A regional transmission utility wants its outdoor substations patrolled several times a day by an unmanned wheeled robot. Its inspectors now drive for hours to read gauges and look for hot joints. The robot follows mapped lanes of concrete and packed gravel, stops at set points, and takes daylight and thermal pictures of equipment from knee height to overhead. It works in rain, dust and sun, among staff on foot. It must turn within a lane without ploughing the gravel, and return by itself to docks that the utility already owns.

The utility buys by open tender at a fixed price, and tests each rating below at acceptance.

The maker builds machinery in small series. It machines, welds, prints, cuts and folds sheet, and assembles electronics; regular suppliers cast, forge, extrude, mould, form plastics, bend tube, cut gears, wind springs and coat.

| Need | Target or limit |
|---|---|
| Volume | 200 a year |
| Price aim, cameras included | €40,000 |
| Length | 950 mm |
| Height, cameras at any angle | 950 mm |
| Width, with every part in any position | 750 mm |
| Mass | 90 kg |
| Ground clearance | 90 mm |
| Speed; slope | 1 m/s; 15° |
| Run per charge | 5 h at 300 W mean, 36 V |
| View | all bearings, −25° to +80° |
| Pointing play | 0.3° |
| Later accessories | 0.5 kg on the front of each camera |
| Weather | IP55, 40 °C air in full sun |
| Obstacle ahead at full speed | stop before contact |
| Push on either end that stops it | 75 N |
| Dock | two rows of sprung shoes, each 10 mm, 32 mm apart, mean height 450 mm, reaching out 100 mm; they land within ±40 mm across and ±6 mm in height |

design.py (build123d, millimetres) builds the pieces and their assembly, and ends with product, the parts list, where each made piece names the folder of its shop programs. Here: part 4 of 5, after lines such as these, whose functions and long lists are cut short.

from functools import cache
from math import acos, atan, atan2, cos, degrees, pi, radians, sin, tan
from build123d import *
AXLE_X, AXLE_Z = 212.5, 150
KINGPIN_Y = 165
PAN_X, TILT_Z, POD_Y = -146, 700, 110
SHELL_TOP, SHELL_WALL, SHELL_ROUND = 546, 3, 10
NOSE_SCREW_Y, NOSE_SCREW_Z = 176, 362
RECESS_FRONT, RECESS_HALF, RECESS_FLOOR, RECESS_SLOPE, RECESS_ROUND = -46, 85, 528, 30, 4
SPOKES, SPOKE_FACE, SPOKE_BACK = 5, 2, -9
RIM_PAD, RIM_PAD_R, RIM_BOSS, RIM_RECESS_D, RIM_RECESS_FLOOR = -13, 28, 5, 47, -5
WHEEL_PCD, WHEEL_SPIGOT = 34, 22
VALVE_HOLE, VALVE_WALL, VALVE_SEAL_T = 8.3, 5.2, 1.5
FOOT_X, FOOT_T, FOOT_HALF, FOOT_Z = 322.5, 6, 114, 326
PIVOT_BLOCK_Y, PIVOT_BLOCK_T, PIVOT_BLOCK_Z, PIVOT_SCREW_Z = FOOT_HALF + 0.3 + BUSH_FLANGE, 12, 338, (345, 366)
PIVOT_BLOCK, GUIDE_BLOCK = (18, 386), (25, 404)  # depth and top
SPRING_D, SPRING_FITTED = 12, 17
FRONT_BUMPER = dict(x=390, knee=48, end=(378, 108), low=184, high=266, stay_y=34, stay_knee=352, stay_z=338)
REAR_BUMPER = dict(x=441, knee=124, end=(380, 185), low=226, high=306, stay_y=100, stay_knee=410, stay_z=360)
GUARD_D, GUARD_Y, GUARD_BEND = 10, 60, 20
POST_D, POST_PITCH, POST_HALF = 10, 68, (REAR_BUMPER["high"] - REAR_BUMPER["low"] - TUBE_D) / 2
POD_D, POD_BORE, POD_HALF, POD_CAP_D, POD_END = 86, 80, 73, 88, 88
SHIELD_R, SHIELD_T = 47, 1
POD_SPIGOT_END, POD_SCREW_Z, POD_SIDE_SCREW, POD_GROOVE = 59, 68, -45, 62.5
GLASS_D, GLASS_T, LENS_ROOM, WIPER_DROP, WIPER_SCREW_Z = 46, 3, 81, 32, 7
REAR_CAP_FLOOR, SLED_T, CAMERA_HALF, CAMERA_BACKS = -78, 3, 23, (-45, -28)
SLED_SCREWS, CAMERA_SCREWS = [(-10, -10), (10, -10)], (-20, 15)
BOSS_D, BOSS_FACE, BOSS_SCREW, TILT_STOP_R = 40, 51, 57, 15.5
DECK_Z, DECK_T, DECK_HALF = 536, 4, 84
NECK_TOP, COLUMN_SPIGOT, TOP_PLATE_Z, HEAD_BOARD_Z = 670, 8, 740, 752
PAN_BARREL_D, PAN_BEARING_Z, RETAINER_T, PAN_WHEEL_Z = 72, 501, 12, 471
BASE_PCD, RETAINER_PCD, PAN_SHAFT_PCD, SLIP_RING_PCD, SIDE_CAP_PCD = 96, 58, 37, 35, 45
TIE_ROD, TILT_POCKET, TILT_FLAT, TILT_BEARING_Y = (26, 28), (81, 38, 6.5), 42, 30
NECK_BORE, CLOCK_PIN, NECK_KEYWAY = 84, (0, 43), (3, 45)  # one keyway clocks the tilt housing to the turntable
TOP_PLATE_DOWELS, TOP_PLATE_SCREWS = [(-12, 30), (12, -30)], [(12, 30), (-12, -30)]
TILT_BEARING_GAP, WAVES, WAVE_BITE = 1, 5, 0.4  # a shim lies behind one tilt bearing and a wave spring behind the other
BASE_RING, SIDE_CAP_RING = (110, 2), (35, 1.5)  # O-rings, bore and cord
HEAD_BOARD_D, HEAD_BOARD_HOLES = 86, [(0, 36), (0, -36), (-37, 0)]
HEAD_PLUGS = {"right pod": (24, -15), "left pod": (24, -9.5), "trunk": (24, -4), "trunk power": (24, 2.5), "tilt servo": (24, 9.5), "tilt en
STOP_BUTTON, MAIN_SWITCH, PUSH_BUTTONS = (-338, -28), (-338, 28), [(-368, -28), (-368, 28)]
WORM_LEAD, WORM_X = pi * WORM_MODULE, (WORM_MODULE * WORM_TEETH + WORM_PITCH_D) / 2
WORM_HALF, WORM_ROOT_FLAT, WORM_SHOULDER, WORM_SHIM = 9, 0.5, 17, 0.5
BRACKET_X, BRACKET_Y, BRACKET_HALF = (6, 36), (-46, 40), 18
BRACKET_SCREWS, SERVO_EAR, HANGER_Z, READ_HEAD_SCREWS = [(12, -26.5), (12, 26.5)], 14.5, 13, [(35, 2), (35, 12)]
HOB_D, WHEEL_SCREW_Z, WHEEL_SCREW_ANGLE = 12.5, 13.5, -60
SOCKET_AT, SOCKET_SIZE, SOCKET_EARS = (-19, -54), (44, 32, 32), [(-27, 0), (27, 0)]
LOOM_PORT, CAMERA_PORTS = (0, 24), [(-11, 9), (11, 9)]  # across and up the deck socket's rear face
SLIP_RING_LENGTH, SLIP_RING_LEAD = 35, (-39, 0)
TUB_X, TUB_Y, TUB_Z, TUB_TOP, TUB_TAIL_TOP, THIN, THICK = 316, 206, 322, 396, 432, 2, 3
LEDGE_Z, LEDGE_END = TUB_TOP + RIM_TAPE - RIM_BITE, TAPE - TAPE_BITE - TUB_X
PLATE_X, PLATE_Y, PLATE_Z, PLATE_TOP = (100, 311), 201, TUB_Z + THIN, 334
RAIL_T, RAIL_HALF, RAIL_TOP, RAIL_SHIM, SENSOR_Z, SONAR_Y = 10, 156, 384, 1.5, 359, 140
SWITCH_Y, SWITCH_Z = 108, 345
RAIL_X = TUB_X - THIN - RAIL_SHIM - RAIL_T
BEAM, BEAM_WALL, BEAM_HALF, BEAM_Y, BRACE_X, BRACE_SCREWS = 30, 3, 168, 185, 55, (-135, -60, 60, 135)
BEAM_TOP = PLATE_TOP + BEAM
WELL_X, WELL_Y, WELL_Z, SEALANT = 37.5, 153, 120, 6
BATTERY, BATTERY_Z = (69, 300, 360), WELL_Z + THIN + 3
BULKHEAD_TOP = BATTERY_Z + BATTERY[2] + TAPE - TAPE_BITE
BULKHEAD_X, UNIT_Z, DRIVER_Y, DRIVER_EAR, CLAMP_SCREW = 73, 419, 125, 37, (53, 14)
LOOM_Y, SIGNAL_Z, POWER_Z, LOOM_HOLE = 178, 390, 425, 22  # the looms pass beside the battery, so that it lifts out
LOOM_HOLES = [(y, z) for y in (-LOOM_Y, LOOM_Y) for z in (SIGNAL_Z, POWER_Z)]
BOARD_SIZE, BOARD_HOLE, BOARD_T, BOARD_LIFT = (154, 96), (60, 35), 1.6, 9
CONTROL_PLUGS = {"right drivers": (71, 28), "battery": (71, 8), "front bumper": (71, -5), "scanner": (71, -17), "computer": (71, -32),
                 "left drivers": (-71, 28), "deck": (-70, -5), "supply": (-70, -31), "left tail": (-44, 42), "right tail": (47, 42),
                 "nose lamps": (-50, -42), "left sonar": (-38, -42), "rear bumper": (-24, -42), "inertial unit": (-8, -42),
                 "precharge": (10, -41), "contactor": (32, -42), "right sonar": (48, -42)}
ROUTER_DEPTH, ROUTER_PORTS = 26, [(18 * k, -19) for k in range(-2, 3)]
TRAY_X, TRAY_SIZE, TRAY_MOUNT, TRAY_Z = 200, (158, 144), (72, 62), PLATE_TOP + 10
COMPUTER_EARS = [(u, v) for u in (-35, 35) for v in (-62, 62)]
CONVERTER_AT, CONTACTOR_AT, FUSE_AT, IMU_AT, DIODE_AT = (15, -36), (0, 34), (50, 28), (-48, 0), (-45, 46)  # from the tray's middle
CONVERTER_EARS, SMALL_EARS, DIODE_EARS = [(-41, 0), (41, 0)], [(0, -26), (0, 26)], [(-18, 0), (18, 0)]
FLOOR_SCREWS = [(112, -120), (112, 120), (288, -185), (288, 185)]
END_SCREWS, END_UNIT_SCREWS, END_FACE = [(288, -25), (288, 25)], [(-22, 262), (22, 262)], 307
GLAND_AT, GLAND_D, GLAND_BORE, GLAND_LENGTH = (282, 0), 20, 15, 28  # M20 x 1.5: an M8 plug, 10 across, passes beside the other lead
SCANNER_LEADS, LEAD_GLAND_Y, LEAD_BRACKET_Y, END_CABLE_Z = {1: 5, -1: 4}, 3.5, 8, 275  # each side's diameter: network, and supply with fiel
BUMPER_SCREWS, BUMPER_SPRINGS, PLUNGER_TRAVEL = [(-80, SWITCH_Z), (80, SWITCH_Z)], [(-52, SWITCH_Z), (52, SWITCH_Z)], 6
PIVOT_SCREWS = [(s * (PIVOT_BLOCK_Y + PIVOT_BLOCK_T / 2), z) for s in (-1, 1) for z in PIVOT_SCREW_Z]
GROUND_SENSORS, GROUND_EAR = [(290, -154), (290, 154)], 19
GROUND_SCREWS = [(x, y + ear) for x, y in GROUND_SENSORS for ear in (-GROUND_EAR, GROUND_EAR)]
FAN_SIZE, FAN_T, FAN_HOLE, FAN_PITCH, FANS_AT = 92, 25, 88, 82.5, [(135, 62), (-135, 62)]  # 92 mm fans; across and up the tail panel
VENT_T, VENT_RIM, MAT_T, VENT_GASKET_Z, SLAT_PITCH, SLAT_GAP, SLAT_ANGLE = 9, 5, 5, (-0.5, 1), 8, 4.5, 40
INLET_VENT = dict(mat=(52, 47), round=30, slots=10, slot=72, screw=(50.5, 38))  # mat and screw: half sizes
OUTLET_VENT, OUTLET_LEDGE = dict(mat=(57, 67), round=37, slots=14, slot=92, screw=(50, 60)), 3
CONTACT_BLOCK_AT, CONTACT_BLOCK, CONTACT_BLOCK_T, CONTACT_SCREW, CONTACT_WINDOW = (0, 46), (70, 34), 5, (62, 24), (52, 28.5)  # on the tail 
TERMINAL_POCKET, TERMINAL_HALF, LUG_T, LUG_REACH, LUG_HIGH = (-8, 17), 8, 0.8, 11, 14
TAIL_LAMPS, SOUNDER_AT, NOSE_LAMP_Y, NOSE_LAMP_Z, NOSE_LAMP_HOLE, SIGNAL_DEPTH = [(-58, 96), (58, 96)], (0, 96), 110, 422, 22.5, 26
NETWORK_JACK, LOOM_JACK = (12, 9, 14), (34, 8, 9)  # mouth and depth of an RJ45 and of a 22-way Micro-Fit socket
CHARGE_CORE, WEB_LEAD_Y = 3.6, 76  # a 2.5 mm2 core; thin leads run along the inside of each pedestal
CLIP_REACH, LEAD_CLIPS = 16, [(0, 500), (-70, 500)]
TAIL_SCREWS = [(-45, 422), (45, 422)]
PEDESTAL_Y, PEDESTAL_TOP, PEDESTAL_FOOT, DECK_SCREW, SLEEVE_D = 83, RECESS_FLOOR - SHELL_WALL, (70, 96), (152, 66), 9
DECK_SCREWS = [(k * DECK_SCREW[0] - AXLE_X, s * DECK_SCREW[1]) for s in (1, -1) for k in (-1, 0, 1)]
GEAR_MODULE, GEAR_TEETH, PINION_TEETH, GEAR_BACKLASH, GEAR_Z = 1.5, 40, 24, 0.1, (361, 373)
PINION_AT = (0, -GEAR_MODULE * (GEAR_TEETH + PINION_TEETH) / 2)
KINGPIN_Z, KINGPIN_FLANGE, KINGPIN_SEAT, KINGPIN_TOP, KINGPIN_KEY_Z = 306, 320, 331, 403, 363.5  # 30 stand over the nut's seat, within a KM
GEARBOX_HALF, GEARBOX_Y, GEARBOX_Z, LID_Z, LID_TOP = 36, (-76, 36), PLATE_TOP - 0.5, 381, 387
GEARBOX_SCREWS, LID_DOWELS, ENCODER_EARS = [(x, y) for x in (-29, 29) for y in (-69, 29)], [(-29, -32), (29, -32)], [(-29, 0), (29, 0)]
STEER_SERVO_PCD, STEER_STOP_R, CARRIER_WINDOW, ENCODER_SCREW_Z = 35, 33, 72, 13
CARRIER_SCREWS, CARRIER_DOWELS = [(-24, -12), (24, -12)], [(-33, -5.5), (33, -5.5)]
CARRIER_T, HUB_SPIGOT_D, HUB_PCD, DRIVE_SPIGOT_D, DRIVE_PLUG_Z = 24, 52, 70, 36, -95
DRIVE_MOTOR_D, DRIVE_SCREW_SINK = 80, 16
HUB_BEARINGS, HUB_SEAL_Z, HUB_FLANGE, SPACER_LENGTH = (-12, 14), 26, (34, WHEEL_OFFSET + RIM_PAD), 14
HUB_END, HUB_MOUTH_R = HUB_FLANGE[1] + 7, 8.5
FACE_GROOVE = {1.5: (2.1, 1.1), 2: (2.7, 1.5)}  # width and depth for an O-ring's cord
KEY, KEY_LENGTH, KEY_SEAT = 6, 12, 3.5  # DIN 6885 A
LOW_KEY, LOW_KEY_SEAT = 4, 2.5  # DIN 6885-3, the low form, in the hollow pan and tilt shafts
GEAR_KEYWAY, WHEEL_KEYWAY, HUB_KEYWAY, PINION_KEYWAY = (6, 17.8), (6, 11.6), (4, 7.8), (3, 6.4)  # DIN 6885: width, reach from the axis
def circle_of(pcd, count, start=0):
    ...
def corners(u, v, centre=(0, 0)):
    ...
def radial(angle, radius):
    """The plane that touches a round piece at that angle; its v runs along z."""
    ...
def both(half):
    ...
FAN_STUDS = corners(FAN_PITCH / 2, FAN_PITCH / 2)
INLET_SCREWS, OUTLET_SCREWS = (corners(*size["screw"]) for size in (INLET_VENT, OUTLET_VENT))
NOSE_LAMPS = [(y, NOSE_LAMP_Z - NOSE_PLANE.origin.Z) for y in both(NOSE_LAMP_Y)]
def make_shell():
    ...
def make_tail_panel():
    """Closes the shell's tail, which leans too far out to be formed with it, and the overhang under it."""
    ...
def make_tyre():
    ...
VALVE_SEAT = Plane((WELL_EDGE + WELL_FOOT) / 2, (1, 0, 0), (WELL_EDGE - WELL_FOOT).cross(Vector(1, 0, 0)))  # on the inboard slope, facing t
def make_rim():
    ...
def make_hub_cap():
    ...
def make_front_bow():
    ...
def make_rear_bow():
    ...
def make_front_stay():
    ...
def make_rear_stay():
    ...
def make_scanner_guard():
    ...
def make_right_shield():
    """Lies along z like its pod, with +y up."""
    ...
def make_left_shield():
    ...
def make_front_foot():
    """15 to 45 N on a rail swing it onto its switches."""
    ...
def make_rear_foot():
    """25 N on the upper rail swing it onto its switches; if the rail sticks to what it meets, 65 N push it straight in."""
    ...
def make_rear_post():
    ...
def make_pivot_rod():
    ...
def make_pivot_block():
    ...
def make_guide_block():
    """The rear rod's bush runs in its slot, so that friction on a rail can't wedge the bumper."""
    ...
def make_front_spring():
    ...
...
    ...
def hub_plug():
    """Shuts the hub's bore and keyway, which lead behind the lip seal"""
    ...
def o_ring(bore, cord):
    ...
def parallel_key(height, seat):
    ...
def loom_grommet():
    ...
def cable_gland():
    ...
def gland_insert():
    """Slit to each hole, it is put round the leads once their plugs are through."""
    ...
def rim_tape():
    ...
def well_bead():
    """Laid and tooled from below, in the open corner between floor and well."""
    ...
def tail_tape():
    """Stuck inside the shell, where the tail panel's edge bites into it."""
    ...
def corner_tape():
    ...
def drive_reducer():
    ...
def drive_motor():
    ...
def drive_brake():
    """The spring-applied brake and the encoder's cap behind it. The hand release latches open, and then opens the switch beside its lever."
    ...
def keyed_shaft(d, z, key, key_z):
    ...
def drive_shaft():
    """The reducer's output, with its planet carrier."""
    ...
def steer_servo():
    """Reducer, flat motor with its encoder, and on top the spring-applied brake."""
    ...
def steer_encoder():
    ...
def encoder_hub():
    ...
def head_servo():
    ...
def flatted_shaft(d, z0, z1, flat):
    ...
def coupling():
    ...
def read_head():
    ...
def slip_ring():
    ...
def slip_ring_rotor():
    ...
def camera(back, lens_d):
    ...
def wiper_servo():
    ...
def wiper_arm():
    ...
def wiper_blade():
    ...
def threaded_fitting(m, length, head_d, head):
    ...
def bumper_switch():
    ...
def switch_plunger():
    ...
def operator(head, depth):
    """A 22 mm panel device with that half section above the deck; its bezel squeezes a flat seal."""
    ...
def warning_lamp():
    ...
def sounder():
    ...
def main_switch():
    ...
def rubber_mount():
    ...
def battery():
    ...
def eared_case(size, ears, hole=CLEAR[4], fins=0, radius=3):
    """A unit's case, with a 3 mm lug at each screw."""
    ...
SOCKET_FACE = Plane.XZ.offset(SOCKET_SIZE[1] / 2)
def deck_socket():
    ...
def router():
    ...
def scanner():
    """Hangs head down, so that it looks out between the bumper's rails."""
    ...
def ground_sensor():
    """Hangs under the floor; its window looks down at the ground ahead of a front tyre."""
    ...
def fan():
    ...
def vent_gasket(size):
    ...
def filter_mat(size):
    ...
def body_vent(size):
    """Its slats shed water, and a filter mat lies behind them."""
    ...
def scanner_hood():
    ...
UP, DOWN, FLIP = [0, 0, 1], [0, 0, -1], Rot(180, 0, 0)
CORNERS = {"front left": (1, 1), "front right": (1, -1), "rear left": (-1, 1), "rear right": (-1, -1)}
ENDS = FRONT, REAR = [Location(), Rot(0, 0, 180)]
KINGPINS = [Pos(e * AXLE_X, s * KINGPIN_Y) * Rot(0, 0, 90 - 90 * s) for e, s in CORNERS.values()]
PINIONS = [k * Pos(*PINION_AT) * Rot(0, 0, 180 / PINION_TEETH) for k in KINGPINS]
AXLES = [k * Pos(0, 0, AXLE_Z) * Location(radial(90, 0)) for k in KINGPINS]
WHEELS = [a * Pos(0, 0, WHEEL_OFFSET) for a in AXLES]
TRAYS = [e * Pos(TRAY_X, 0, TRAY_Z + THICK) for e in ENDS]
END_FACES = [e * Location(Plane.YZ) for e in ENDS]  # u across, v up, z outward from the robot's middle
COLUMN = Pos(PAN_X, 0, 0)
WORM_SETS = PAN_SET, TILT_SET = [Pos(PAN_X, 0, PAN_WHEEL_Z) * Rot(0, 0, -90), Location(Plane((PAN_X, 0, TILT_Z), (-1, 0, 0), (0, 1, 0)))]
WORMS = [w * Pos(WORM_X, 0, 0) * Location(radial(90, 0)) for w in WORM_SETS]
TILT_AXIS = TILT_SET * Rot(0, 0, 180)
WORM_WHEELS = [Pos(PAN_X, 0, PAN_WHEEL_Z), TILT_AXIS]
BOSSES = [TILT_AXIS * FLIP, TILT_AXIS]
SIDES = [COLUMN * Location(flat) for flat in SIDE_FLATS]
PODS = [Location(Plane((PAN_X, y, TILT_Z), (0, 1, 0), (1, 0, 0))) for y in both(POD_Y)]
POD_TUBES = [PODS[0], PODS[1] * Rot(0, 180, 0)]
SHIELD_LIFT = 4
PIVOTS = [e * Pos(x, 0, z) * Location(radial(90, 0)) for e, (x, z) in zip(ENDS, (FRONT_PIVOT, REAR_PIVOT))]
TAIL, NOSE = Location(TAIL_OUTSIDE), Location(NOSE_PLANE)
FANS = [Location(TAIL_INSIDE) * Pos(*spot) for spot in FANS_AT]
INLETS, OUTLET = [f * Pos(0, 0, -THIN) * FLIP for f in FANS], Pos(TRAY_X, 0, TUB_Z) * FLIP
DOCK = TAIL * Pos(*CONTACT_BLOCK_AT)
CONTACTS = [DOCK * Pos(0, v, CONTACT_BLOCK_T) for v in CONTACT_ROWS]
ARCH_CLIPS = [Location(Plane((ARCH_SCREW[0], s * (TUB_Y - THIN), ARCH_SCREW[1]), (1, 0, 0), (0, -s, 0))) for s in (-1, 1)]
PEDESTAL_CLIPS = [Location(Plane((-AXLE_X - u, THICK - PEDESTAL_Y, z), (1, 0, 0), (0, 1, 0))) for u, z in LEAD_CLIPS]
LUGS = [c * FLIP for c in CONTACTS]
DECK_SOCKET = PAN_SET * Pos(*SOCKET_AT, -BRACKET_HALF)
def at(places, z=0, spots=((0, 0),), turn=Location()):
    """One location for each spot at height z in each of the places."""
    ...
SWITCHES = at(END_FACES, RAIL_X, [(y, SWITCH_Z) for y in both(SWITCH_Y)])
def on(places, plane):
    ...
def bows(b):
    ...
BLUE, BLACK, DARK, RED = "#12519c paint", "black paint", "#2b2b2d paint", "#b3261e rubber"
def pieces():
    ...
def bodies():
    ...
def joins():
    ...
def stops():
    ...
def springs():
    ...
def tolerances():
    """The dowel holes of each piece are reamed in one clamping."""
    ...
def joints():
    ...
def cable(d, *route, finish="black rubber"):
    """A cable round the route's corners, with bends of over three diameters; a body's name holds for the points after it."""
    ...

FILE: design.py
def plug(name, out=0, aside=0):
    """A point over that socket of the control board."""
    u, v = CONTROL_PLUGS[name]
    return -BULKHEAD_X - BOARD_LIFT - BOARD_T - out, aside - u, UNIT_Z + v


def twin(d, *route):
    """A red and a black core side by side."""
    found = []
    for s, finish in ((1, RED), (-1, "black rubber")):
        shift = Vector(1, 1, 1) * (0.42 * d * s)
        points = [Vector(p) + shift for p in route]
        for end, beside in ((0, 1), (-1, -2)):
            along = (points[beside] - points[end]).normalized()
            points[end] -= along * shift.dot(along)
        found.append(cable(d, *points, finish=finish))
    return found


def power_cables():
    _, clip_y, clip_z = (PEDESTAL_CLIPS[0] * Pos(0, 0, CLIP_REACH)).position
    found = [*twin(6.5, (-18, clip_y, 493), (-60, clip_y, 493), (-110, clip_y, clip_z), (-258, clip_y, clip_z), (-258, clip_y, 450), (-258, -40, 415), (-258, -40, 381)),  # battery to fuses
             *twin(6.5, (-242, -38, 381), (-242, -38, 420), (-198, -38, 420), (-198, -38, 393)),  # fuses to contactor
             *twin(6.5, (-180, -37, 367), (-138, -37, 367), (-116, -40, 354), (-88, -40, 354), (-88, -105, 354), (-88, -105, 388)),  # contactor to drivers
             *twin(6.5, (-180, -31, 379), (-165, -31, 379), (-143, -24, 379), (-116, -24, 356), (-88, -24, 356), (-88, 105, 356), (-88, 105, 388)),
             *twin(4, (-241, -15, 381), (-241, -15, 398), (-241, 17, 398), (-241, 17, 377)),  # fuses to converter
             cable(6, (-180, 56, 365), (-150, 56, 365), plug("supply", 30), plug("supply")),
             cable(3, (-250, 45, 365), (-300, 45, 365), (-300, *TAIL_SCREWS[1]), (3 - TUB_X, *TAIL_SCREWS[1]), finish="#3f8f2f rubber"),  # 0 V to a bare spot of the body
             cable(4, plug("precharge"), plug("precharge", 40), (-234, -11, 372)),  # its two cores end on the 2 A fuses
             cable(2, (-234, -34, 372), (-220, -34, 372), finish=RED),  # the second of them to the contactor's load stud
             *twin(CHARGE_CORE, (-148, -51, 359), (-148, -51, 400), (-222, -51, 400), (-222, -26, 400), (-257, -26, 400), (-257, -26, 381))]  # diode to fuses
    loop = [(103, 135, POWER_Z - 5.5), (127, 135, POWER_Z - 5.5), (127, LOOM_Y, POWER_Z - 1.5)]  # from a driver's face round into the grommet
    for s, lug, finish in zip((-1, 1), LUGS, ("black rubber", RED)):
        barrel, k = [(lug * Pos(LUG_REACH, 0, LUG_HIGH + out)).position for out in (0, 55)], 3 * s
        found += [cable(CHARGE_CORE, *barrel, (k - 286, -62, 425), (k - 286, -62, k + 385), (-195, -62, k + 385), (k - 161, -53, k + 385), (k - 161, -53, 359), finish=finish),  # contact to diode
                  *twin(6.5, *[(-u, s * v, z) for u, v, z in loop], *[(u, s * v, z) for u, v, z in loop[::-1]])]  # rear driver to front driver
    return found


def past_battery(x, y, z):
    return (x, y, SIGNAL_Z + z), (-x, y, SIGNAL_Z + z)


def signal_cables():
    def from_scanner(s, z):
        return SCANNER_LEADS[s], (END_FACE, s * LEAD_BRACKET_Y, END_CABLE_Z), *[(GLAND_AT[0], s * LEAD_GLAND_Y, height) for height in (END_CABLE_Z, z)]

    def router_port(k, x=BULKHEAD_X + ROUTER_DEPTH - NETWORK_JACK[2]):
        return x, ROUTER_PORTS[k][0], UNIT_Z + ROUTER_PORTS[k][1]

    def deck_port(spot, jack, x):
        floor = (DECK_SOCKET * Location(SOCKET_FACE) * Pos(*spot, -jack[2])).position
        return (x, floor.Y, floor.Z), floor

    switch_x = RAIL_X - 18
    found = [cable(5, plug("computer"), plug("computer", 26), *past_battery(-110, -LOOM_Y, -5), (110, -40, 380), (138, -40, 380)),
             cable(4, (138, 0, 372), (118, 0, 372), router_port(2, 118), router_port(2)),  # computer to router
             # The deck's loom and each camera's network lead hang in a loop: they are plugged in the open, with the head 150 above its place.
             cable(8, plug("deck"), plug("deck", 40), (-170, 56, 414), (-290, 56, 414), *deck_port(LOOM_PORT, LOOM_JACK, -290)),
             cable(4, router_port(4), router_port(4, 116), *past_battery(116, LOOM_Y - 3, 3), (-116, 40, 400), (-268, 30, 412), *deck_port(CAMERA_PORTS[0], NETWORK_JACK, -268)),
             cable(4, router_port(3), router_port(3, 122), *past_battery(122, LOOM_Y + 3, 3), (-122, 46, 406), (-276, 38, 418), *deck_port(CAMERA_PORTS[1], NETWORK_JACK, -276)),
             cable(*from_scanner(1, 385), (262, LEAD_GLAND_Y, 385)),
             cable(*from_scanner(-1, 360), (GLAND_AT[0], -76, 360), (117, -76, 360), (117, -140, 390), *past_battery(117, -LOOM_Y - 4, 1), plug("scanner", 33), plug("scanner")),
             cable(3, (-137, 8, 358), (-112, 8, 358), plug("inertial unit", 16), plug("inertial unit")),
             cable(4, (-180, -32, 387), (-125, -32, 387), plug("contactor", 16), plug("contactor")),  # coil and mirror contact
             cable(4, (-18, -48, 495), (-101, -48, 495), (-112, -56, 470), plug("battery", 28), plug("battery")),
             # The two front switches lie in series.
             cable(3, (switch_x, SWITCH_Y, SWITCH_Z), (274, SWITCH_Y, SWITCH_Z), (274, SWITCH_Y, 368), (274, 2 - SWITCH_Y, 368), (274, 2 - SWITCH_Y, SWITCH_Z),
                   (switch_x, 2 - SWITCH_Y, SWITCH_Z)),
             cable(3, (switch_x, -2 - SWITCH_Y, SWITCH_Z), (266, -2 - SWITCH_Y, SWITCH_Z), (266, -2 - SWITCH_Y, 372), (266, -80, 372), (123, -80, 372),
                   *past_battery(123, 2 - LOOM_Y, 5), (-123, -130, 395), plug("front bumper", 39), plug("front bumper"))]
    for s, side, sensor, clip in zip((-1, 1), ("right", "left"), GROUND_SENSORS, ARCH_CLIPS):
        _, clip_y, clip_z = (clip * Pos(0, 0, CLIP_REACH)).position
        y = s * WEB_LEAD_Y
        found += [cable(4, plug(f"{side} drivers"), plug(f"{side} drivers", 14), (-97, s * 90, 443)),
                  cable(4, *[(u, s * v, POWER_Z + 6.5) for u, v in ((-91, 160), (-91, LOOM_Y), (91, LOOM_Y), (91, 160))]),
                  cable(3, (280, s * SONAR_Y, SENSOR_Z), (258, s * SONAR_Y, SENSOR_Z), (258, s * SONAR_Y, 385), (258, s * 56, 385)),
                  cable(3, (*sensor, TUB_Z + 14), (*sensor, clip_z), (sensor[0], clip_y, clip_z), (254, clip_y, clip_z), (254, clip_y, 391), (254, s * 56, 391)),
                  cable(3, (-280, s * SONAR_Y, SENSOR_Z), (-254, s * SONAR_Y, SENSOR_Z), (-254, s * SONAR_Y, 404), (-254, y, 404), (-160, y, 366), (-100, y, 366),
                        plug(f"{side} sonar", 17), plug(f"{side} sonar")),
                  cable(3, (-switch_x, s * SWITCH_Y, SWITCH_Z), (-261, s * SWITCH_Y, SWITCH_Z), (-261, s * SWITCH_Y, 412), (-261, y, 412), (-160, y, 370), (-107, y, 370),
                        plug("rear bumper", 24, 4 * s), plug("rear bumper", 0, 4 * s))]
    return found


def body_cables():
    """Fans, lamps and sounder. The nose lamps' lead lies in a loop over the computer: it is plugged with the shell 200 above its place."""
    def into(place, spot, run, aside=0):
        return [(place * Pos(spot[0] + aside, spot[1], -SIGNAL_DEPTH - back)).position for back in (run, 0)]

    right, left = NOSE_LAMPS
    found = [cable(3, plug("nose lamps"), plug("nose lamps", 10), (-110, 58, 380), *past_battery(-110, LOOM_Y, -4), (110, 70, 380), (131, 58, 380), (131, 50, 414), (131, 24, 414), (270, 24, 414),
                   *into(NOSE, left, 28, 3)),
             cable(3, *into(NOSE, left, 11, -3)[::-1], *into(NOSE, right, 11)),
             cable(3, plug("left tail", 0, -5), plug("left tail", 22, -5), (-108, WEB_LEAD_Y, 464), (-345, WEB_LEAD_Y, 464), (-345, 0, 464), *into(TAIL, SOUNDER_AT, 14))]
    for s, side, lamp, blower in zip((1, -1), ("left", "right"), TAIL_LAMPS, FANS):
        y = s * WEB_LEAD_Y
        found += [cable(3, plug(f"{side} tail", 0, 5 * s), plug(f"{side} tail", 12, 5 * s), (-98, y, 476), (-255, y, 476), (-255, s * 100, 476), (blower * Pos(-s * 43, -20, FAN_T)).position),
                  cable(3, plug(f"{side} tail"), plug(f"{side} tail", 17), (-103, y, 470), (-320, y, 470), *into(TAIL, lamp, 22))]
    return found


def corner_cables():
    """Each wheel's cable runs free for over 550 between its driver and the kingpin's grommet: full lock twists it by 165 of its 180 degrees a metre."""
    loops = {1: [(103, 100, 438), (135, 100, 438), (135, 12, 438), (285, 12, 438), (285, KINGPIN_Y, 438), (AXLE_X, KINGPIN_Y, 438)],
             -1: [(103, 142, 430), (140, 142, 430), (140, 142, 515), (325, KINGPIN_Y, 515), (325, KINGPIN_Y, 445), (AXLE_X, KINGPIN_Y, 445)]}
    found = []
    for corner, (e, s) in CORNERS.items():
        x, y, servo_y, motor_y = e * AXLE_X, s * KINGPIN_Y, s * (KINGPIN_Y + PINION_AT[1]), s * (KINGPIN_Y + DRIVE_PLUG_Z)
        found += [cable(6, (e * 103, servo_y, 425), (e * 130, servo_y, 425), (e * 155, servo_y, 440), (x - e * 35, servo_y, 440)),
                  cable(3, (e * 103, s * 150, 400), (e * 140, s * 150, 400), (e * 165, y, 395), (x - e * 25, y, 395)),
                  cable(8, *[(e * u, s * v, z) for u, v, z in loops[e]], f"{corner} carrier", (x, y, 278), (x, motor_y, 278), (x, motor_y, AXLE_Z + DRIVE_MOTOR_D / 2 + 16))]
    return found


def deck_cables():
    """All that hangs under the deck is wired to one junction box on the bench."""
    def to_box(k):
        return [(x, 4 + 7 * k, z) for x, z in ((-262, lid + 12), (box_x, lid + 12), (box_x, lid))]

    box_x, _, base = DECK_SOCKET.position
    front, lid, lead_y = box_x + SOCKET_SIZE[1] / 2, base + SOCKET_SIZE[2], -SLIP_RING_LEAD[0]
    return [cable(5, (PAN_X, 11, 434), (PAN_X, lead_y, 434), (PAN_X, lead_y, 471), (front, 34, 471)),  # slip ring
            cable(3, (-116.5, 1, 484), (-116.5, 16, 484), (-130, 32, 484), (front, 32, 480)),  # pan encoder
            cable(3, (-266, -WORM_X, PAN_WHEEL_Z), (-284, -WORM_X, PAN_WHEEL_Z), *to_box(0)),  # pan servo
            cable(3, (*STOP_BUTTON, 496), (*STOP_BUTTON, 484), *to_box(1)),
            cable(3, (*PUSH_BUTTONS[0], 508), (*PUSH_BUTTONS[0], 484), *to_box(2)),
            cable(3, (*MAIN_SWITCH, 500), (*MAIN_SWITCH, 484), *to_box(3)),
            cable(3, (*PUSH_BUTTONS[1], 508), (*PUSH_BUTTONS[1], 484), (-340, 38, 484), *to_box(4))]


def head_cables():
    """The pods' leads end in plugs of 3.2 x 4 in section, which pass the shaft endways; slit grommets close round them."""
    def column(*points):
        return ["column", *[(PAN_X + x, y, z) for x, y, z in points]]

    def pod(s, *points):
        return [(PAN_X + x, s * (POD_Y + y), TILT_Z + z) for x, y, z in points]

    rows = {name: y for name, (_, y) in HEAD_PLUGS.items()}
    found = [cable(5, *column((0, 0, 459.5), (0, 0, 588), (4, -30, 604), (32, -8, 630), (30, 0, 660), (30, 0, HEAD_BOARD_Z))),
             cable(3, *column((-WORM_X, 11, 586), (-WORM_X, 21, 586), (29, 21, 586), (29, rows["tilt servo"], 620), (29, rows["tilt servo"], HEAD_BOARD_Z))),
             cable(3, *column((1, 13.5, 727), (19.5, 13.5, 727), (19.5, 13.5, 680), (38.5, 13.5, 680), (38.5, 13.5, 720), (24, rows["tilt encoder"], 740), (24, rows["tilt encoder"], HEAD_BOARD_Z))),
             *[cable(1.2, "pods", *pod(1, (-74, 0, core), (CAMERA_BACKS[1], 0, core))) for core in both(1.5)]]  # microphone
    for s, side, back, fitting in zip((-1, 1), ("right", "left"), CAMERA_BACKS, (POD_SPIGOT_END - 34, POD_SPIGOT_END)):
        y, row, beside = TILT_CABLE_Z + 1.6 * s, rows[f"{side} pod"], -CAMERA_HALF - 6
        found += [cable(3, *column((24, row, HEAD_BOARD_Z), (24, row, 740), (36, y, 722), (36, y, TILT_Z)),  # a loop of slack for the tilt
                        "pods", (PAN_X + 12, y, TILT_Z), (PAN_X, y, TILT_Z),
                        *pod(s, (0, beside, 0), (50, beside, 0), (50, beside, 20), (-56, beside, 20), (-56, -6, 12), (back, -6, 12))),  # and one to draw the camera out by
                  cable(2.5, "pods", *pod(s, (fitting, 0, -WIPER_DROP), (fitting - 12, 0, -WIPER_DROP), (-10, 19, -30), (-55, 19, -30), (-55, 18, -6), (back, 18, -6)))]  # wiper or lamp
    return found


if __name__ == "__main__":
    kingpin_inner, kingpin_outer = bearing(30, 55, 13)
    hub_inner, hub_outer = bearing(20, 42, 12)
    tilt_inner, tilt_outer = bearing(20, 32, 7)
    worm_inner, worm_outer = bearing(5, 16, 5)
    kingpin_bearings = [k * Pos(0, 0, KINGPIN_SEAT + z) for k in KINGPINS for z in (0, 13)]
    hubs = [*AXLES, COLUMN * Pos(0, 0, PAN_BEARING_Z - HUB_BEARINGS[0])]  # the pan axis has a wheel hub's bearings, spacer and seal
    hub_bearings = [h * Pos(0, 0, z) for h in hubs for z in HUB_BEARINGS]
    worm_bearings = [w * Pos(0, 0, z) for w in WORMS for z in (WORM_SHOULDER, -WORM_SHOULDER - 5)]
    pod_screws = [(0, z) for z in both(POD_SCREW_Z)]
    nose_screws = [(y, NOSE_SCREW_Z) for y in both(NOSE_SCREW_Y)]
    hangers = [(0, s * (PIVOT_BLOCK_Y + PIVOT_BLOCK_T / 2)) for s in (1, -1)]
    vent_seats = at(OUTLET, 0, OUTLET_SCREWS) + at(INLETS, 0, INLET_SCREWS)
    stud_seats = [lug * Pos(u, v, CONTACT_BLOCK_T if u else LUG_T) for lug in LUGS for u, v in STUD_HOLES]
    panel_holes = [(place, t) for places, t in ((at(FRONT, DECK_Z, [STOP_BUTTON, MAIN_SWITCH, *PUSH_BUTTONS]), DECK_T), (at(TAIL, 0, [*TAIL_LAMPS, SOUNDER_AT]), THIN),
                                                (at(NOSE, 0, NOSE_LAMPS), SHELL_WALL)) for place in places]

    assembly = Compound(children=[
        *ENDS * make_axle_plate(),  # Axle plate
        *at(ENDS, BEAM_TOP - BEAM / 2, [(0, BEAM_Y)]) * make_side_beam(),  # Side beam
        *at(ENDS, BEAM_TOP - BEAM / 2, [(BRACE_X, 0)], Rot(0, 0, 90)) * make_cross_brace(),  # Cross brace
        *at(END_FACES, RAIL_X) * make_end_rail(),  # End rail
        *at(END_FACES, RAIL_X + RAIL_T) * make_rail_shim(),  # Rail shim
        Location() * make_lower_body(),  # Lower body-1
        *[*at(ENDS, TUB_Z, FLOOR_SCREWS, FLIP), *at(REAR, TUB_Z, END_SCREWS, FLIP)] * button_screw(5, 12),  # Floor screw
        Location() * well_bead(),  # Well seal-1
        Location() * tail_tape(),  # Tail seal-1
        *[Pos(-TUB_X, 0, LEDGE_Z + SHELL_WALL) * turn for turn in (Location(), FLIP)] * corner_tape(),  # Corner seal
        Location() * make_tail_panel(),  # Tail panel-1
        *at(END_FACES[1], TUB_X + THIN, TAIL_SCREWS) * clinch_nut(5),  # Tail nut
        *at(END_FACES[1], TUB_X - THIN, TAIL_SCREWS, FLIP) * button_screw(5, 8),  # Tail screw
        *at(END_FACES[0], TUB_X - THIN, nose_screws, FLIP) * clinch_nut(5),  # Nose nut
        *at(END_FACES[0], TUB_X, nose_screws) * make_nose_pad(),  # Nose pad
        *at(END_FACES[0], TUB_X, nose_screws) * make_nose_sleeve(),  # Nose sleeve
        *at(END_FACES[0], TUB_X + NOSE_SLEEVE[-1][1], nose_screws) * button_screw(5, 20),  # Nose screw
        Location() * make_shell(),  # Shell-1
        Location() * make_shell_ledge(),  # Shell ledge-1
        Location() * rim_tape(),  # Rim seal-1

        *ENDS * make_well_half(),  # Well half
        Pos(0, 0, WELL_Z + THIN) * make_battery_mat(),  # Battery mat-1
        Pos(0, 0, BATTERY_Z) * battery(),  # Battery-1
        *ENDS * make_driver_plate(),  # Driver plate
        *at(ENDS, BEAM_TOP + THIN + THICK, [(BRACE_X, v) for v in BRACE_SCREWS]) * button_screw(5, 16),  # Well screw
        *at(ENDS, BEAM_TOP, [(BRACE_X, v) for v in BRACE_SCREWS]) * rivet_nut(),  # Rivet nut
        Pos(0, 0, BULKHEAD_TOP) * make_battery_clamp(),  # Battery clamp-1
        Pos(0, 0, BULKHEAD_TOP) * make_clamp_pad(),  # Clamp pad-1
        *at(FRONT, BULKHEAD_TOP + THICK, corners(*CLAMP_SCREW)) * cap_screw(4, 8),  # Clamp screw
        *at(ENDS, BULKHEAD_TOP - THICK, corners(*CLAMP_SCREW)[2:], FLIP) * clinch_nut(4),  # Clamp nut
        *at(END_FACES, BULKHEAD_X - THICK, LOOM_HOLES) * loom_grommet(),  # Loom grommet
        *at(END_FACES, BULKHEAD_X, [(y, UNIT_Z) for y in both(DRIVER_Y)]) * eared_case((70, 62, 30), [(0, v) for v in both(DRIVER_EAR)]),  # Servo driver
        *at(END_FACES, BULKHEAD_X + 3, DRIVER_SCREWS) * cap_screw(4, 8),  # Driver screw
        *at(END_FACES, BULKHEAD_X - THICK, DRIVER_SCREWS, FLIP) * clinch_nut(4),  # Driver nut
        END_FACES[0] * Pos(0, UNIT_Z, BULKHEAD_X) * router(),  # Router-1
        *at(END_FACES[0], BULKHEAD_X + 3, BOARD_SCREWS) * cap_screw(3, 8),  # Router screw
        *at(END_FACES[0], BULKHEAD_X - THICK, BOARD_SCREWS, FLIP) * clinch_nut(3),  # Router nut
        *at(END_FACES[1], BULKHEAD_X - THICK, BOARD_SCREWS) * standoff(),  # Board standoff
        END_FACES[1] * Pos(0, UNIT_Z, BULKHEAD_X + BOARD_LIFT) * make_control_board(),  # Control board-1
        *at(END_FACES[1], BULKHEAD_X + BOARD_LIFT + BOARD_T, BOARD_SCREWS) * cap_screw(3, 6),  # Board screw
        *at(TRAYS, PLATE_TOP - TRAY_Z - THICK, corners(*TRAY_MOUNT)) * rubber_mount(),  # Tray mount
        TRAYS[0] * make_computer_tray(),  # Computer tray-1
        TRAYS[1] * make_power_tray(),  # Power tray-1
        *at(TRAYS, 0, corners(*TRAY_MOUNT)) * cap_screw(4, 8),  # Tray screw
        TRAYS[0] * eared_case((124, 112, 54), COMPUTER_EARS, fins=13),  # Computer-1
        *at(TRAYS[0], 3, COMPUTER_EARS) * cap_screw(4, 8),  # Computer screw
        *at(TRAYS[0], -THICK, COMPUTER_EARS, FLIP) * clinch_nut(4),  # Computer nut
        TRAYS[1] * Pos(*CONVERTER_AT) * eared_case((70, 60, 30), CONVERTER_EARS, fins=7),  # Converter-1
        TRAYS[1] * Pos(*CONTACTOR_AT) * eared_case((40, 40, 46), SMALL_EARS, radius=16),  # Contactor-1
        TRAYS[1] * Pos(*FUSE_AT) * eared_case((32, 40, 34), SMALL_EARS),  # Fuse block-1
        TRAYS[1] * Pos(*IMU_AT) * eared_case((30, 40, 18), SMALL_EARS),  # Inertial unit-1
        TRAYS[1] * Pos(*DIODE_AT) * eared_case((24, 24, 12), DIODE_EARS),  # Charge diode-1
        *at(TRAYS[1], 3, POWER_SCREWS) * cap_screw(4, 8),  # Unit screw
        *at(TRAYS[1], -THICK, POWER_SCREWS, FLIP) * clinch_nut(4),  # Unit nut
        *at(END_FACES, TUB_X, [(y, SENSOR_Z) for y in both(SONAR_Y)]) * threaded_fitting(18, 36, 23, 5),  # Ultrasonic sensor
        *SWITCHES * bumper_switch(),  # Bumper switch
        *SWITCHES * switch_plunger(),  # Switch plunger
        Pos(*GLAND_AT, TUB_Z) * FLIP * cable_gland(),  # Cable gland-1
        Pos(*GLAND_AT, TUB_Z) * FLIP * gland_insert(),  # Gland insert-1

        *INLETS * body_vent(INLET_VENT),  # Inlet vent
        *INLETS * vent_gasket(INLET_VENT),  # Inlet gasket
        *INLETS * filter_mat(INLET_VENT),  # Inlet mat
        OUTLET * body_vent(OUTLET_VENT),  # Outlet vent-1
        OUTLET * vent_gasket(OUTLET_VENT),  # Outlet gasket-1
        OUTLET * filter_mat(OUTLET_VENT),  # Outlet mat-1
        *FANS * fan(),  # Fan
        *at(FANS, -THIN, FAN_STUDS) * rod(4, 0, 35),  # Fan stud
        *at(FANS, FAN_T, FAN_STUDS) * hex_nut(4, 7, 3.2),  # Fan nut
        *at(vent_seats, VENT_T) * button_screw(4, 16),  # Vent screw
        *at(vent_seats, -THIN, turn=FLIP) * clinch_nut(4),  # Vent nut
        *at(FRONT, TUB_Z, GROUND_SENSORS) * ground_sensor(),  # Ground sensor
        *at(FRONT, TUB_Z - 4, GROUND_SCREWS, FLIP) * button_screw(4, 16),  # Ground sensor screw
        *[*ARCH_CLIPS, *PEDESTAL_CLIPS] * lead_clip(),  # Lead clip
        *[*at(ARCH_CLIPS, -THIN, turn=FLIP), *at(PEDESTAL_CLIPS, -THICK, turn=FLIP)] * button_screw(4, 8),  # Clip screw
        FRONT * make_end_bracket(),  # End bracket-1
        *at(FRONT, TUB_Z - THICK, END_SCREWS, FLIP) * button_screw(5, 16),  # End screw
        *at(END_FACES[0], END_FACE - THICK, END_UNIT_SCREWS, FLIP) * cap_screw(4, 12),  # End unit screw
        Pos(END_FACE, 0, 0) * scanner(),  # Scanner-1
        Pos(END_FACE + 30, 0, 0) * scanner_hood(),  # Scanner hood-1
        DOCK * make_contact_block(),  # Contact block-1
        *at(DOCK, CONTACT_BLOCK_T, corners(*CONTACT_SCREW)) * button_screw(4, 12),  # Contact screw
        *at(DOCK, -THIN, corners(*CONTACT_SCREW), FLIP) * clinch_nut(4),  # Contact nut
        *CONTACTS * make_charging_contact(),  # Charging contact
        *at(CONTACTS, THICK, STUD_HOLES, FLIP) * rod(5, 0, 16),  # Contact stud
        *LUGS * ring_lug(),  # Terminal lug
        *stud_seats * ring(11, 5.3, 1.2),  # Stud washer
        *at(stud_seats, 1.2) * hex_nut(5, 8, 4.7),  # Stud nut

        END_FACES[0] * Pos(0, 0, TUB_X) * make_front_pad(),  # Front pad-1
        END_FACES[1] * Pos(0, 0, TUB_X) * make_rear_pad(),  # Rear pad-1
        *at(END_FACES[0], FOOT_X - SPRING_FITTED, BUMPER_SPRINGS) * make_front_spring(),  # Front spring
        *at(END_FACES[1], FOOT_X - SPRING_FITTED, BUMPER_SPRINGS) * make_rear_spring(),  # Rear spring
        *at(FRONT, 0, hangers) * make_pivot_block(),  # Pivot block
        *at(REAR, 0, hangers) * make_guide_block(),  # Guide block
        *[p * turn * Pos(0, 0, PIVOT_BLOCK_Y) for p in PIVOTS for turn in (Location(), FLIP)] * flanged_bush(),  # Pivot bush
        *at(END_FACES[0], TUB_X + PIVOT_BLOCK[0], PIVOT_SCREWS) * cap_screw(5, 30),  # Pivot screw
        *at(END_FACES[1], TUB_X + GUIDE_BLOCK[0], PIVOT_SCREWS) * cap_screw(5, 40),  # Guide screw
        *at(PIVOTS, turn=Rot(0, 90, 0)) * make_pivot_rod(),  # Pivot rod
        END_FACES[0] * Pos(0, 0, FOOT_X) * make_front_foot(),  # Front foot-1
        END_FACES[1] * Pos(0, 0, FOOT_X) * make_rear_foot(),  # Rear foot-1
        *at(FRONT, 0, [(0, y) for y in both(FRONT_BUMPER["stay_y"])]) * make_front_stay(),  # Front stay
        *at(REAR, 0, [(0, y) for y in both(REAR_BUMPER["stay_y"])]) * make_rear_stay(),  # Rear stay
        *bows(FRONT_BUMPER) * make_front_bow(),  # Front bow
        *[REAR * place for place in bows(REAR_BUMPER)] * make_rear_bow(),  # Rear bow
        *at([REAR * place for place in bows(REAR_BUMPER)], 0, [(REAR_BUMPER["x"], k * POST_PITCH) for k in (0.5, 1.5)], Rot(0, 90, 0)) * make_rear_post(),  # Rear post
        *at(FRONT, 0, [(0, y) for y in both(GUARD_Y)]) * make_scanner_guard(),  # Scanner guard
        *at(END_FACES, FOOT_X + FOOT_T, BUMPER_SCREWS) * shoulder_screw(),  # Bumper screw

        *at(KINGPINS, PLATE_Z) * lip_seal(35, 47, 7),  # Kingpin seal
        *kingpin_bearings * kingpin_outer,  # Kingpin bearing outer
        *kingpin_bearings * kingpin_inner,  # Kingpin bearing inner
        *KINGPINS * make_steering_housing(),  # Steering housing
        *KINGPINS * make_kingpin(),  # Kingpin
        *at(KINGPINS, KINGPIN_Z + 2, [(0, -STEER_STOP_R)]) * rod(5, 0, 20),  # Steering stop pin
        *at(KINGPINS, KINGPIN_Z + 2) * ring(17.4, 8, 12),  # Kingpin grommet
        *at(KINGPINS, KINGPIN_KEY_Z, [(15, 0)]) * parallel_key(KEY, KEY_SEAT),  # Key
        *KINGPINS * make_steering_gear(),  # Steering gear
        *at(KINGPINS, GEAR_Z[1]) * slotted_nut(30, 45, 7),  # Kingpin nut
        *at(KINGPINS, LID_Z - 7, LID_DOWELS) * rod(4, 0, 12),  # Lid dowel
        *KINGPINS * make_steering_lid(),  # Steering lid
        *at(KINGPINS, LID_TOP, GEARBOX_SCREWS) * cap_screw(5, 60),  # Gearbox screw
        *at(KINGPINS, LID_TOP, [PINION_AT]) * steer_servo(),  # Steering servo
        *at(PINIONS, LID_TOP) * keyed_shaft(10, (-25, 14.8), PINION_KEYWAY, (-24, -8)),  # Steering servo shaft
        *at(KINGPINS, LID_Z, STEER_SERVO_SCREWS, FLIP) * cap_screw(4, 12),  # Steering servo screw
        *PINIONS * make_steering_pinion(),  # Steering pinion
        *at(on(PINIONS, radial(180, 10)), 0, [(0, PINION_SCREW_Z)]) * set_screw(4, 5),  # Pinion screw
        *at(KINGPINS, LID_TOP) * steer_encoder(),  # Steering encoder
        *at(KINGPINS, LID_TOP) * encoder_hub(),  # Steering encoder hub
        *at(on(KINGPINS, radial(90, 15)), 0, [(0, LID_TOP + ENCODER_SCREW_Z)]) * set_screw(3, 4),  # Encoder hub screw
        *at(KINGPINS, LID_TOP + 3, ENCODER_EARS) * cap_screw(3, 8),  # Encoder screw

        *AXLES * make_carrier(),  # Carrier
        *at(KINGPINS, KINGPIN_Z - 10, CARRIER_DOWELS) * rod(5, 0, 20),  # Carrier dowel
        *at(KINGPINS, KINGPIN_FLANGE - 8.5, CARRIER_SCREWS) * cap_screw(8, 20),  # Carrier screw
        *AXLES * make_hub_housing(),  # Hub housing
        *at(AXLES, 8, circle_of(HUB_PCD, 4)) * cap_screw(6, 20),  # Hub screw
        *hub_bearings * hub_outer,  # Hub bearing outer
        *hub_bearings * hub_inner,  # Hub bearing inner
        *[*hubs, *at(WORM_WHEELS[::-1], WHEEL_HUB)] * make_bearing_spacer(),  # Bearing spacer
        *hubs * make_outer_spacer(),  # Outer spacer
        *at(hubs, HUB_SEAL_Z) * lip_seal(25, 35, 7),  # Hub seal
        *AXLES * make_hub(),  # Hub
        *at(AXLES, HUB_END) * hub_plug(),  # Hub plug
        *[*at(AXLES, HUB_BEARINGS[0] - 6), *at(COLUMN, PAN_NUT_Z - 6)] * slotted_nut(20, 32, 6),  # Hub nut
        *AXLES * drive_reducer(),  # Drive reducer
        *AXLES * drive_motor(),  # Drive motor
        *AXLES * drive_brake(),  # Drive brake
        *AXLES * drive_shaft(),  # Drive shaft
        *at(AXLES, -DRIVE_SCREW_SINK, circle_of(HUB_PCD, 4, 45)) * cap_screw(5, 16),  # Drive screw
        *WHEELS * make_rim(),  # Rim
        *WHEELS * make_tyre(),  # Tyre
        *on(WHEELS, VALVE_SEAT) * tyre_valve(),  # Tyre valve
        *at(on(WHEELS, VALVE_SEAT), 0.3 - VALVE_WALL - VALVE_SEAL_T) * ring(12, 8, VALVE_SEAL_T),  # Valve seal
        *on(WHEELS, VALVE_SEAT) * hex_nut(8, 11, 4),  # Valve nut
        *at(WHEELS, RIM_RECESS_FLOOR, circle_of(WHEEL_PCD, SPOKES, 90)) * cap_screw(6, 16),  # Wheel screw
        *WHEELS * make_hub_cap(),  # Hub cap

        *[Pos(-AXLE_X, 0, 0) * e for e in ENDS] * make_pedestal_side(),  # Pedestal side
        *at(REAR, PLATE_TOP + THICK, corners(*PEDESTAL_FOOT, (AXLE_X, 0))) * button_screw(5, 12),  # Pedestal screw
        *at(FRONT, PEDESTAL_TOP - THICK, DECK_SCREWS, FLIP) * clinch_nut(5),  # Deck nut
        *at(FRONT, PEDESTAL_TOP, DECK_SCREWS) * make_deck_sleeve(),  # Deck sleeve
        Pos(0, 0, RECESS_FLOOR) * make_deck_gasket(),  # Deck gasket-1
        Pos(0, 0, DECK_Z - DECK_T) * make_deck(),  # Deck-1
        *at(FRONT, DECK_Z, DECK_SCREWS) * ring(10, 5.3, 1),  # Deck washer
        *at(FRONT, DECK_Z + 1, DECK_SCREWS) * button_screw(5, 20),  # Deck screw
        Pos(*STOP_BUTTON, DECK_Z) * operator([(14, 6), (9, 8), (9, 15), (16, 15), (16, 25, 6), (0, 27)], 40),  # Stop button-1
        Pos(*MAIN_SWITCH, DECK_Z) * main_switch(),  # Main switch-1
        *at(FRONT, DECK_Z, PUSH_BUTTONS) * operator([(12.5, 1.8), (11, 3), (8.5, 3), (8.5, 2.5), (0, 2.5)], 28),  # Push button
        *[*at(TAIL, 0, TAIL_LAMPS), *at(NOSE, 0, NOSE_LAMPS)] * warning_lamp(),  # Warning lamp
        TAIL * Pos(*SOUNDER_AT) * sounder(),  # Sounder-1
        *[place * Pos(0, 0, -t - 6) for place, t in panel_holes] * slotted_nut(22, 29, 6),  # Panel nut
        *[place for place, _ in panel_holes] * ring(25, 22, 1),  # Panel seal

        COLUMN * make_pan_housing(),  # Pan housing-1
        COLUMN * Pos(0, 0, DECK_Z + FACE_GROOVE[2][1] / 2) * o_ring(*BASE_RING),  # Base seal-1
        *at(COLUMN, DECK_Z - DECK_T, circle_of(BASE_PCD, 4, 45), FLIP) * cap_screw(6, 12),  # Base screw
        PAN_SET * Pos(0, 0, BRACKET_HALF) * make_pan_retainer(),  # Pan retainer-1
        *at(PAN_SET, BRACKET_HALF + 4.5, circle_of(RETAINER_PCD, 4), FLIP) * cap_screw(4, 16),  # Retainer screw
        COLUMN * make_pan_shaft(),  # Pan shaft-1
        COLUMN * make_turntable(),  # Turntable-1
        *at(COLUMN, TURNTABLE_TOP + 5, circle_of(PAN_SHAFT_PCD, 4)) * cap_screw(4, 12),  # Turntable screw
        *[COLUMN * Pos(10, 0, PAN_KEY_Z), TILT_AXIS * Pos(10, 0, TILT_KEY_Z)] * parallel_key(LOW_KEY, LOW_KEY_SEAT),  # Worm wheel key
        *WORM_WHEELS * worm_wheel(),  # Worm wheel
        *at(on(WORM_WHEELS, radial(WHEEL_SCREW_ANGLE, 16)), 0, [(0, WHEEL_SCREW_Z)]) * set_screw(3, 6),  # Worm wheel screw
        *at(WORM_WHEELS, MAGNET_Z) * ring(44, 32, 5),  # Encoder ring
        *WORM_SETS * make_worm_bracket(),  # Worm bracket
        *WORM_SETS * read_head(),  # Read head
        *at(on(WORM_SETS, Plane.YZ), BRACKET_X[0] - 7, READ_HEAD_SCREWS, FLIP) * cap_screw(3, 12),  # Read head screw
        *WORMS * worm_shaft(),  # Worm
        *worm_bearings * worm_outer,  # Worm bearing outer
        *worm_bearings * worm_inner,  # Worm bearing inner
        *at(WORMS, WORM_SHOULDER + 5) * ring(15.9, 10, WORM_SHIM),  # Worm shim
        *at(WORMS, BRACKET_Y[0] + 2) * make_worm_sleeve(),  # Worm sleeve
        *at(WORMS, WORM_FLAT) * coupling(),  # Coupling
        *at(WORMS, BRACKET_Y[0]) * head_servo(),  # Head servo
        *at(WORMS, BRACKET_Y[0]) * flatted_shaft(4, -7.8, 12, (5, 12)),  # Head servo shaft
        *at(WORMS, BRACKET_Y[0] - 3, [(0, v) for v in both(SERVO_EAR)], FLIP) * cap_screw(3, 10),  # Head servo screw
        PAN_SET * Pos(0, 0, -BRACKET_HALF) * make_slip_ring_plate(),  # Slip ring plate-1
        PAN_SET * make_gear_cup(),  # Gear cup-1
        DECK_SOCKET * deck_socket(),  # Deck socket-1
        *at(PAN_SET, 3 - BRACKET_HALF, SOCKET_SCREWS) * cap_screw(3, 6),  # Socket screw
        *at(PAN_SET, -BRACKET_HALF - THICK, BRACKET_SCREWS, FLIP) * cap_screw(4, 45),  # Bracket screw
        PAN_SET * Pos(0, 0, -BRACKET_HALF - THICK) * slip_ring(),  # Slip ring-1
        PAN_SET * Pos(0, 0, -BRACKET_HALF - THICK) * slip_ring_rotor(),  # Slip ring rotor-1
        PAN_SET * Pos(0, 0, 0.5 - BRACKET_HALF) * ring(12.5, 7.5, 16),  # Rotor hose-1
        *at(PAN_SET, -BRACKET_HALF - THICK - 2.5, circle_of(SLIP_RING_PCD, 3), FLIP) * cap_screw(3, 6),  # Slip ring screw
        COLUMN * Rot(0, 0, 90) * make_neck(),  # Neck-1
        *[COLUMN * Pos(*CLOCK_PIN, z) for z in (TURNTABLE_TOP - 5, NECK_TOP - COLUMN_SPIGOT - 3)] * rod(3, 0, 8),  # Neck dowel
        *[COLUMN * Pos(0, 0, z) for z in COLUMN_RINGS] * o_ring(91, 1.5),  # Column seal
        *at(COLUMN, TURNTABLE_TOP + 184, corners(*TIE_ROD)) * rod(5, -195, 0),  # Tie rod
        *at(COLUMN, TOP_PLATE_Z + THICK, corners(*TIE_ROD)) * hex_nut(5, 8, 4.7),  # Tie nut
        COLUMN * make_tilt_housing(),  # Tilt housing-1
        COLUMN * Pos(0, 0, TOP_PLATE_Z) * make_top_plate(),  # Top plate-1
        *at(COLUMN, TOP_PLATE_Z - 5, TOP_PLATE_PINS) * rod(3, 0, 8),  # Top plate dowel
        *at(COLUMN, TOP_PLATE_Z + THICK, TOP_PLATE_SCREWS) * cap_screw(3, 8),  # Top plate screw
        *at(COLUMN, TOP_PLATE_Z + THICK, [(-WORM_X, v) for v in both(HANGER_Z)]) * cap_screw(4, 10),  # Hanger screw
        *at(COLUMN, TOP_PLATE_Z, HEAD_BOARD_HOLES) * standoff(),  # Board standoff
        COLUMN * Pos(0, 0, HEAD_BOARD_Z) * make_head_board(),  # Head board-1
        *at(COLUMN, HEAD_BOARD_Z + BOARD_T, HEAD_BOARD_HOLES) * cap_screw(3, 6),  # Board screw
        COLUMN * make_column_cap(),  # Column cap-1
        TILT_AXIS * make_tilt_shaft(),  # Tilt shaft-1
        *at(BOSSES, sum(BOSS_GROOVE) / 2) * o_ring(20, 1.5),  # Boss seal
        *[TILT_AXIS * Pos(0, 0, TILT_CABLE_Z) * Location(radial(0, 6)), *on(POD_TUBES, radial(0, POD_D / 2 - 6)),
          *at(END_FACES[0], END_FACE - 6, LEAD_HOLES), *at(PAN_SET, -BRACKET_HALF - 4.5, [SLIP_RING_LEAD])] * ring(GROMMET_HOLE + 0.4, 8, 6),  # Grommet
        *at(BOSSES, TILT_BEARING_Y) * tilt_outer,  # Tilt bearing outer
        *at(BOSSES, TILT_BEARING_Y) * tilt_inner,  # Tilt bearing inner
        SIDES[0] * Pos(0, 0, SIDE_CAP_END - TILT_BEARING_GAP) * ring(31.8, 27, TILT_BEARING_GAP),  # Tilt shim-1
        SIDES[1] * Pos(0, 0, SIDE_CAP_END - TILT_BEARING_GAP) * wave_washer(),  # Tilt wave washer-1
        *SIDES * make_side_cap(),  # Side cap
        *at(SIDES, -FACE_GROOVE[1.5][1] / 2) * o_ring(*SIDE_CAP_RING),  # Side cap seal
        *at(SIDES, -2) * lip_seal(20, 28, 4),  # Tilt seal
        *at(SIDES, 4.5, circle_of(SIDE_CAP_PCD, 4, 45)) * cap_screw(3, 10),  # Side cap screw

        *BOSSES * make_pod_boss(),  # Pod boss
        *at(BOSSES, BOSS_FACE - 3, [(-TILT_STOP_R, 0)]) * rod(3, 0, 10),  # Tilt stop pin
        *at(on(BOSSES, radial(0, 19)), 0, [(0, BOSS_SCREW)]) * set_screw(5, 10),  # Boss screw
        *POD_TUBES * make_pod_tube(),  # Pod tube
        *PODS * make_front_cap(),  # Front cap
        *PODS * make_rear_cap(),  # Rear cap
        *[p * Pos(0, 0, z) for p in PODS for z in both(POD_GROOVE)] * o_ring(77, 1.5),  # Pod seal
        *at(on(POD_TUBES, radial(POD_SIDE_SCREW, POD_D / 2)), 0, pod_screws) * button_screw(3, 8),  # Pod screw
        *at(on(PODS, radial(90, POD_D / 2)), 0, pod_screws) * ring(6, 3.2, SHIELD_LIFT),  # Shield spacer
        PODS[0] * Pos(0, 0.1, 0) * make_right_shield(),  # Right shield-1
        PODS[1] * Pos(0, 0.1, 0) * make_left_shield(),  # Left shield-1
        *at(on(PODS, radial(90, SHIELD_R + SHIELD_T + 0.1)), 0, pod_screws) * button_screw(3, 12),  # Shield screw
        PODS[0] * Pos(0, 0, POD_END) * rod(GLASS_D, -GLASS_T, 0),  # Glass window-1
        PODS[1] * Pos(0, 0, POD_END) * rod(GLASS_D, -GLASS_T, 0),  # Germanium window-1
        *PODS * make_camera_sled(),  # Camera sled
        *at(PODS, REAR_CAP_FLOOR + SLED_T, SLED_SCREWS) * cap_screw(3, 8),  # Sled screw
        PODS[0] * camera(CAMERA_BACKS[0], 42),  # Zoom camera-1
        PODS[1] * camera(CAMERA_BACKS[1], 38),  # Thermal camera-1
        *at(on(PODS, radial(-90, CAMERA_HALF + SLED_T)), 0, [(0, v) for v in CAMERA_SCREWS]) * cap_screw(3, 8),  # Camera screw
        PODS[0] * Pos(0, -WIPER_DROP, POD_SPIGOT_END) * wiper_servo(),  # Wiper servo-1
        PODS[0] * Pos(0, -WIPER_DROP, POD_SPIGOT_END) * rod(3, 0.2, 44),  # Wiper shaft-1
        PODS[0] * Pos(0, -WIPER_DROP, POD_END) * wiper_arm(),  # Wiper arm-1
        PODS[0] * Pos(0, -WIPER_DROP, POD_END) * wiper_blade(),  # Wiper blade-1
        PODS[0] * Pos(0, -WIPER_DROP, POD_END + WIPER_SCREW_Z) * Location(radial(-90, 4.5)) * set_screw(3, 3),  # Wiper screw-1
        PODS[1] * Pos(0, -WIPER_DROP, POD_END) * threaded_fitting(8, POD_END - POD_SPIGOT_END, 15, 6),  # Lamp-1
        PODS[0] * Pos(0, 0, -POD_END) * FLIP * threaded_fitting(8, 8, 13, 2.5),  # Breather-1
        PODS[1] * Pos(0, 0, -POD_END) * FLIP * threaded_fitting(8, 14, 13, 2.5),  # Microphone-1
    ])

    spin = degrees(atan2(AXLE_X, KINGPIN_Y))
    product = {
        "name": "Substation inspection robot",
        "yearly": 200,
        "pieces": pieces(),
        "bodies": bodies(),
        "joins": joins(),
        "joints": joints(),
        "stops": stops(),
        "followers": [{"joint": f"plunger {k}", "between": [f"Switch plunger-{k}", "Front foot-1" if k < 3 else "Rear foot-1"], "toward": 1} for k in range(1, 5)],
        "springs": springs(),
        "tolerances": tolerances(),
        "bends": [["Wiper blade-1", "Glass window-1"], ["Wiper blade-1", "Front cap-1"]],
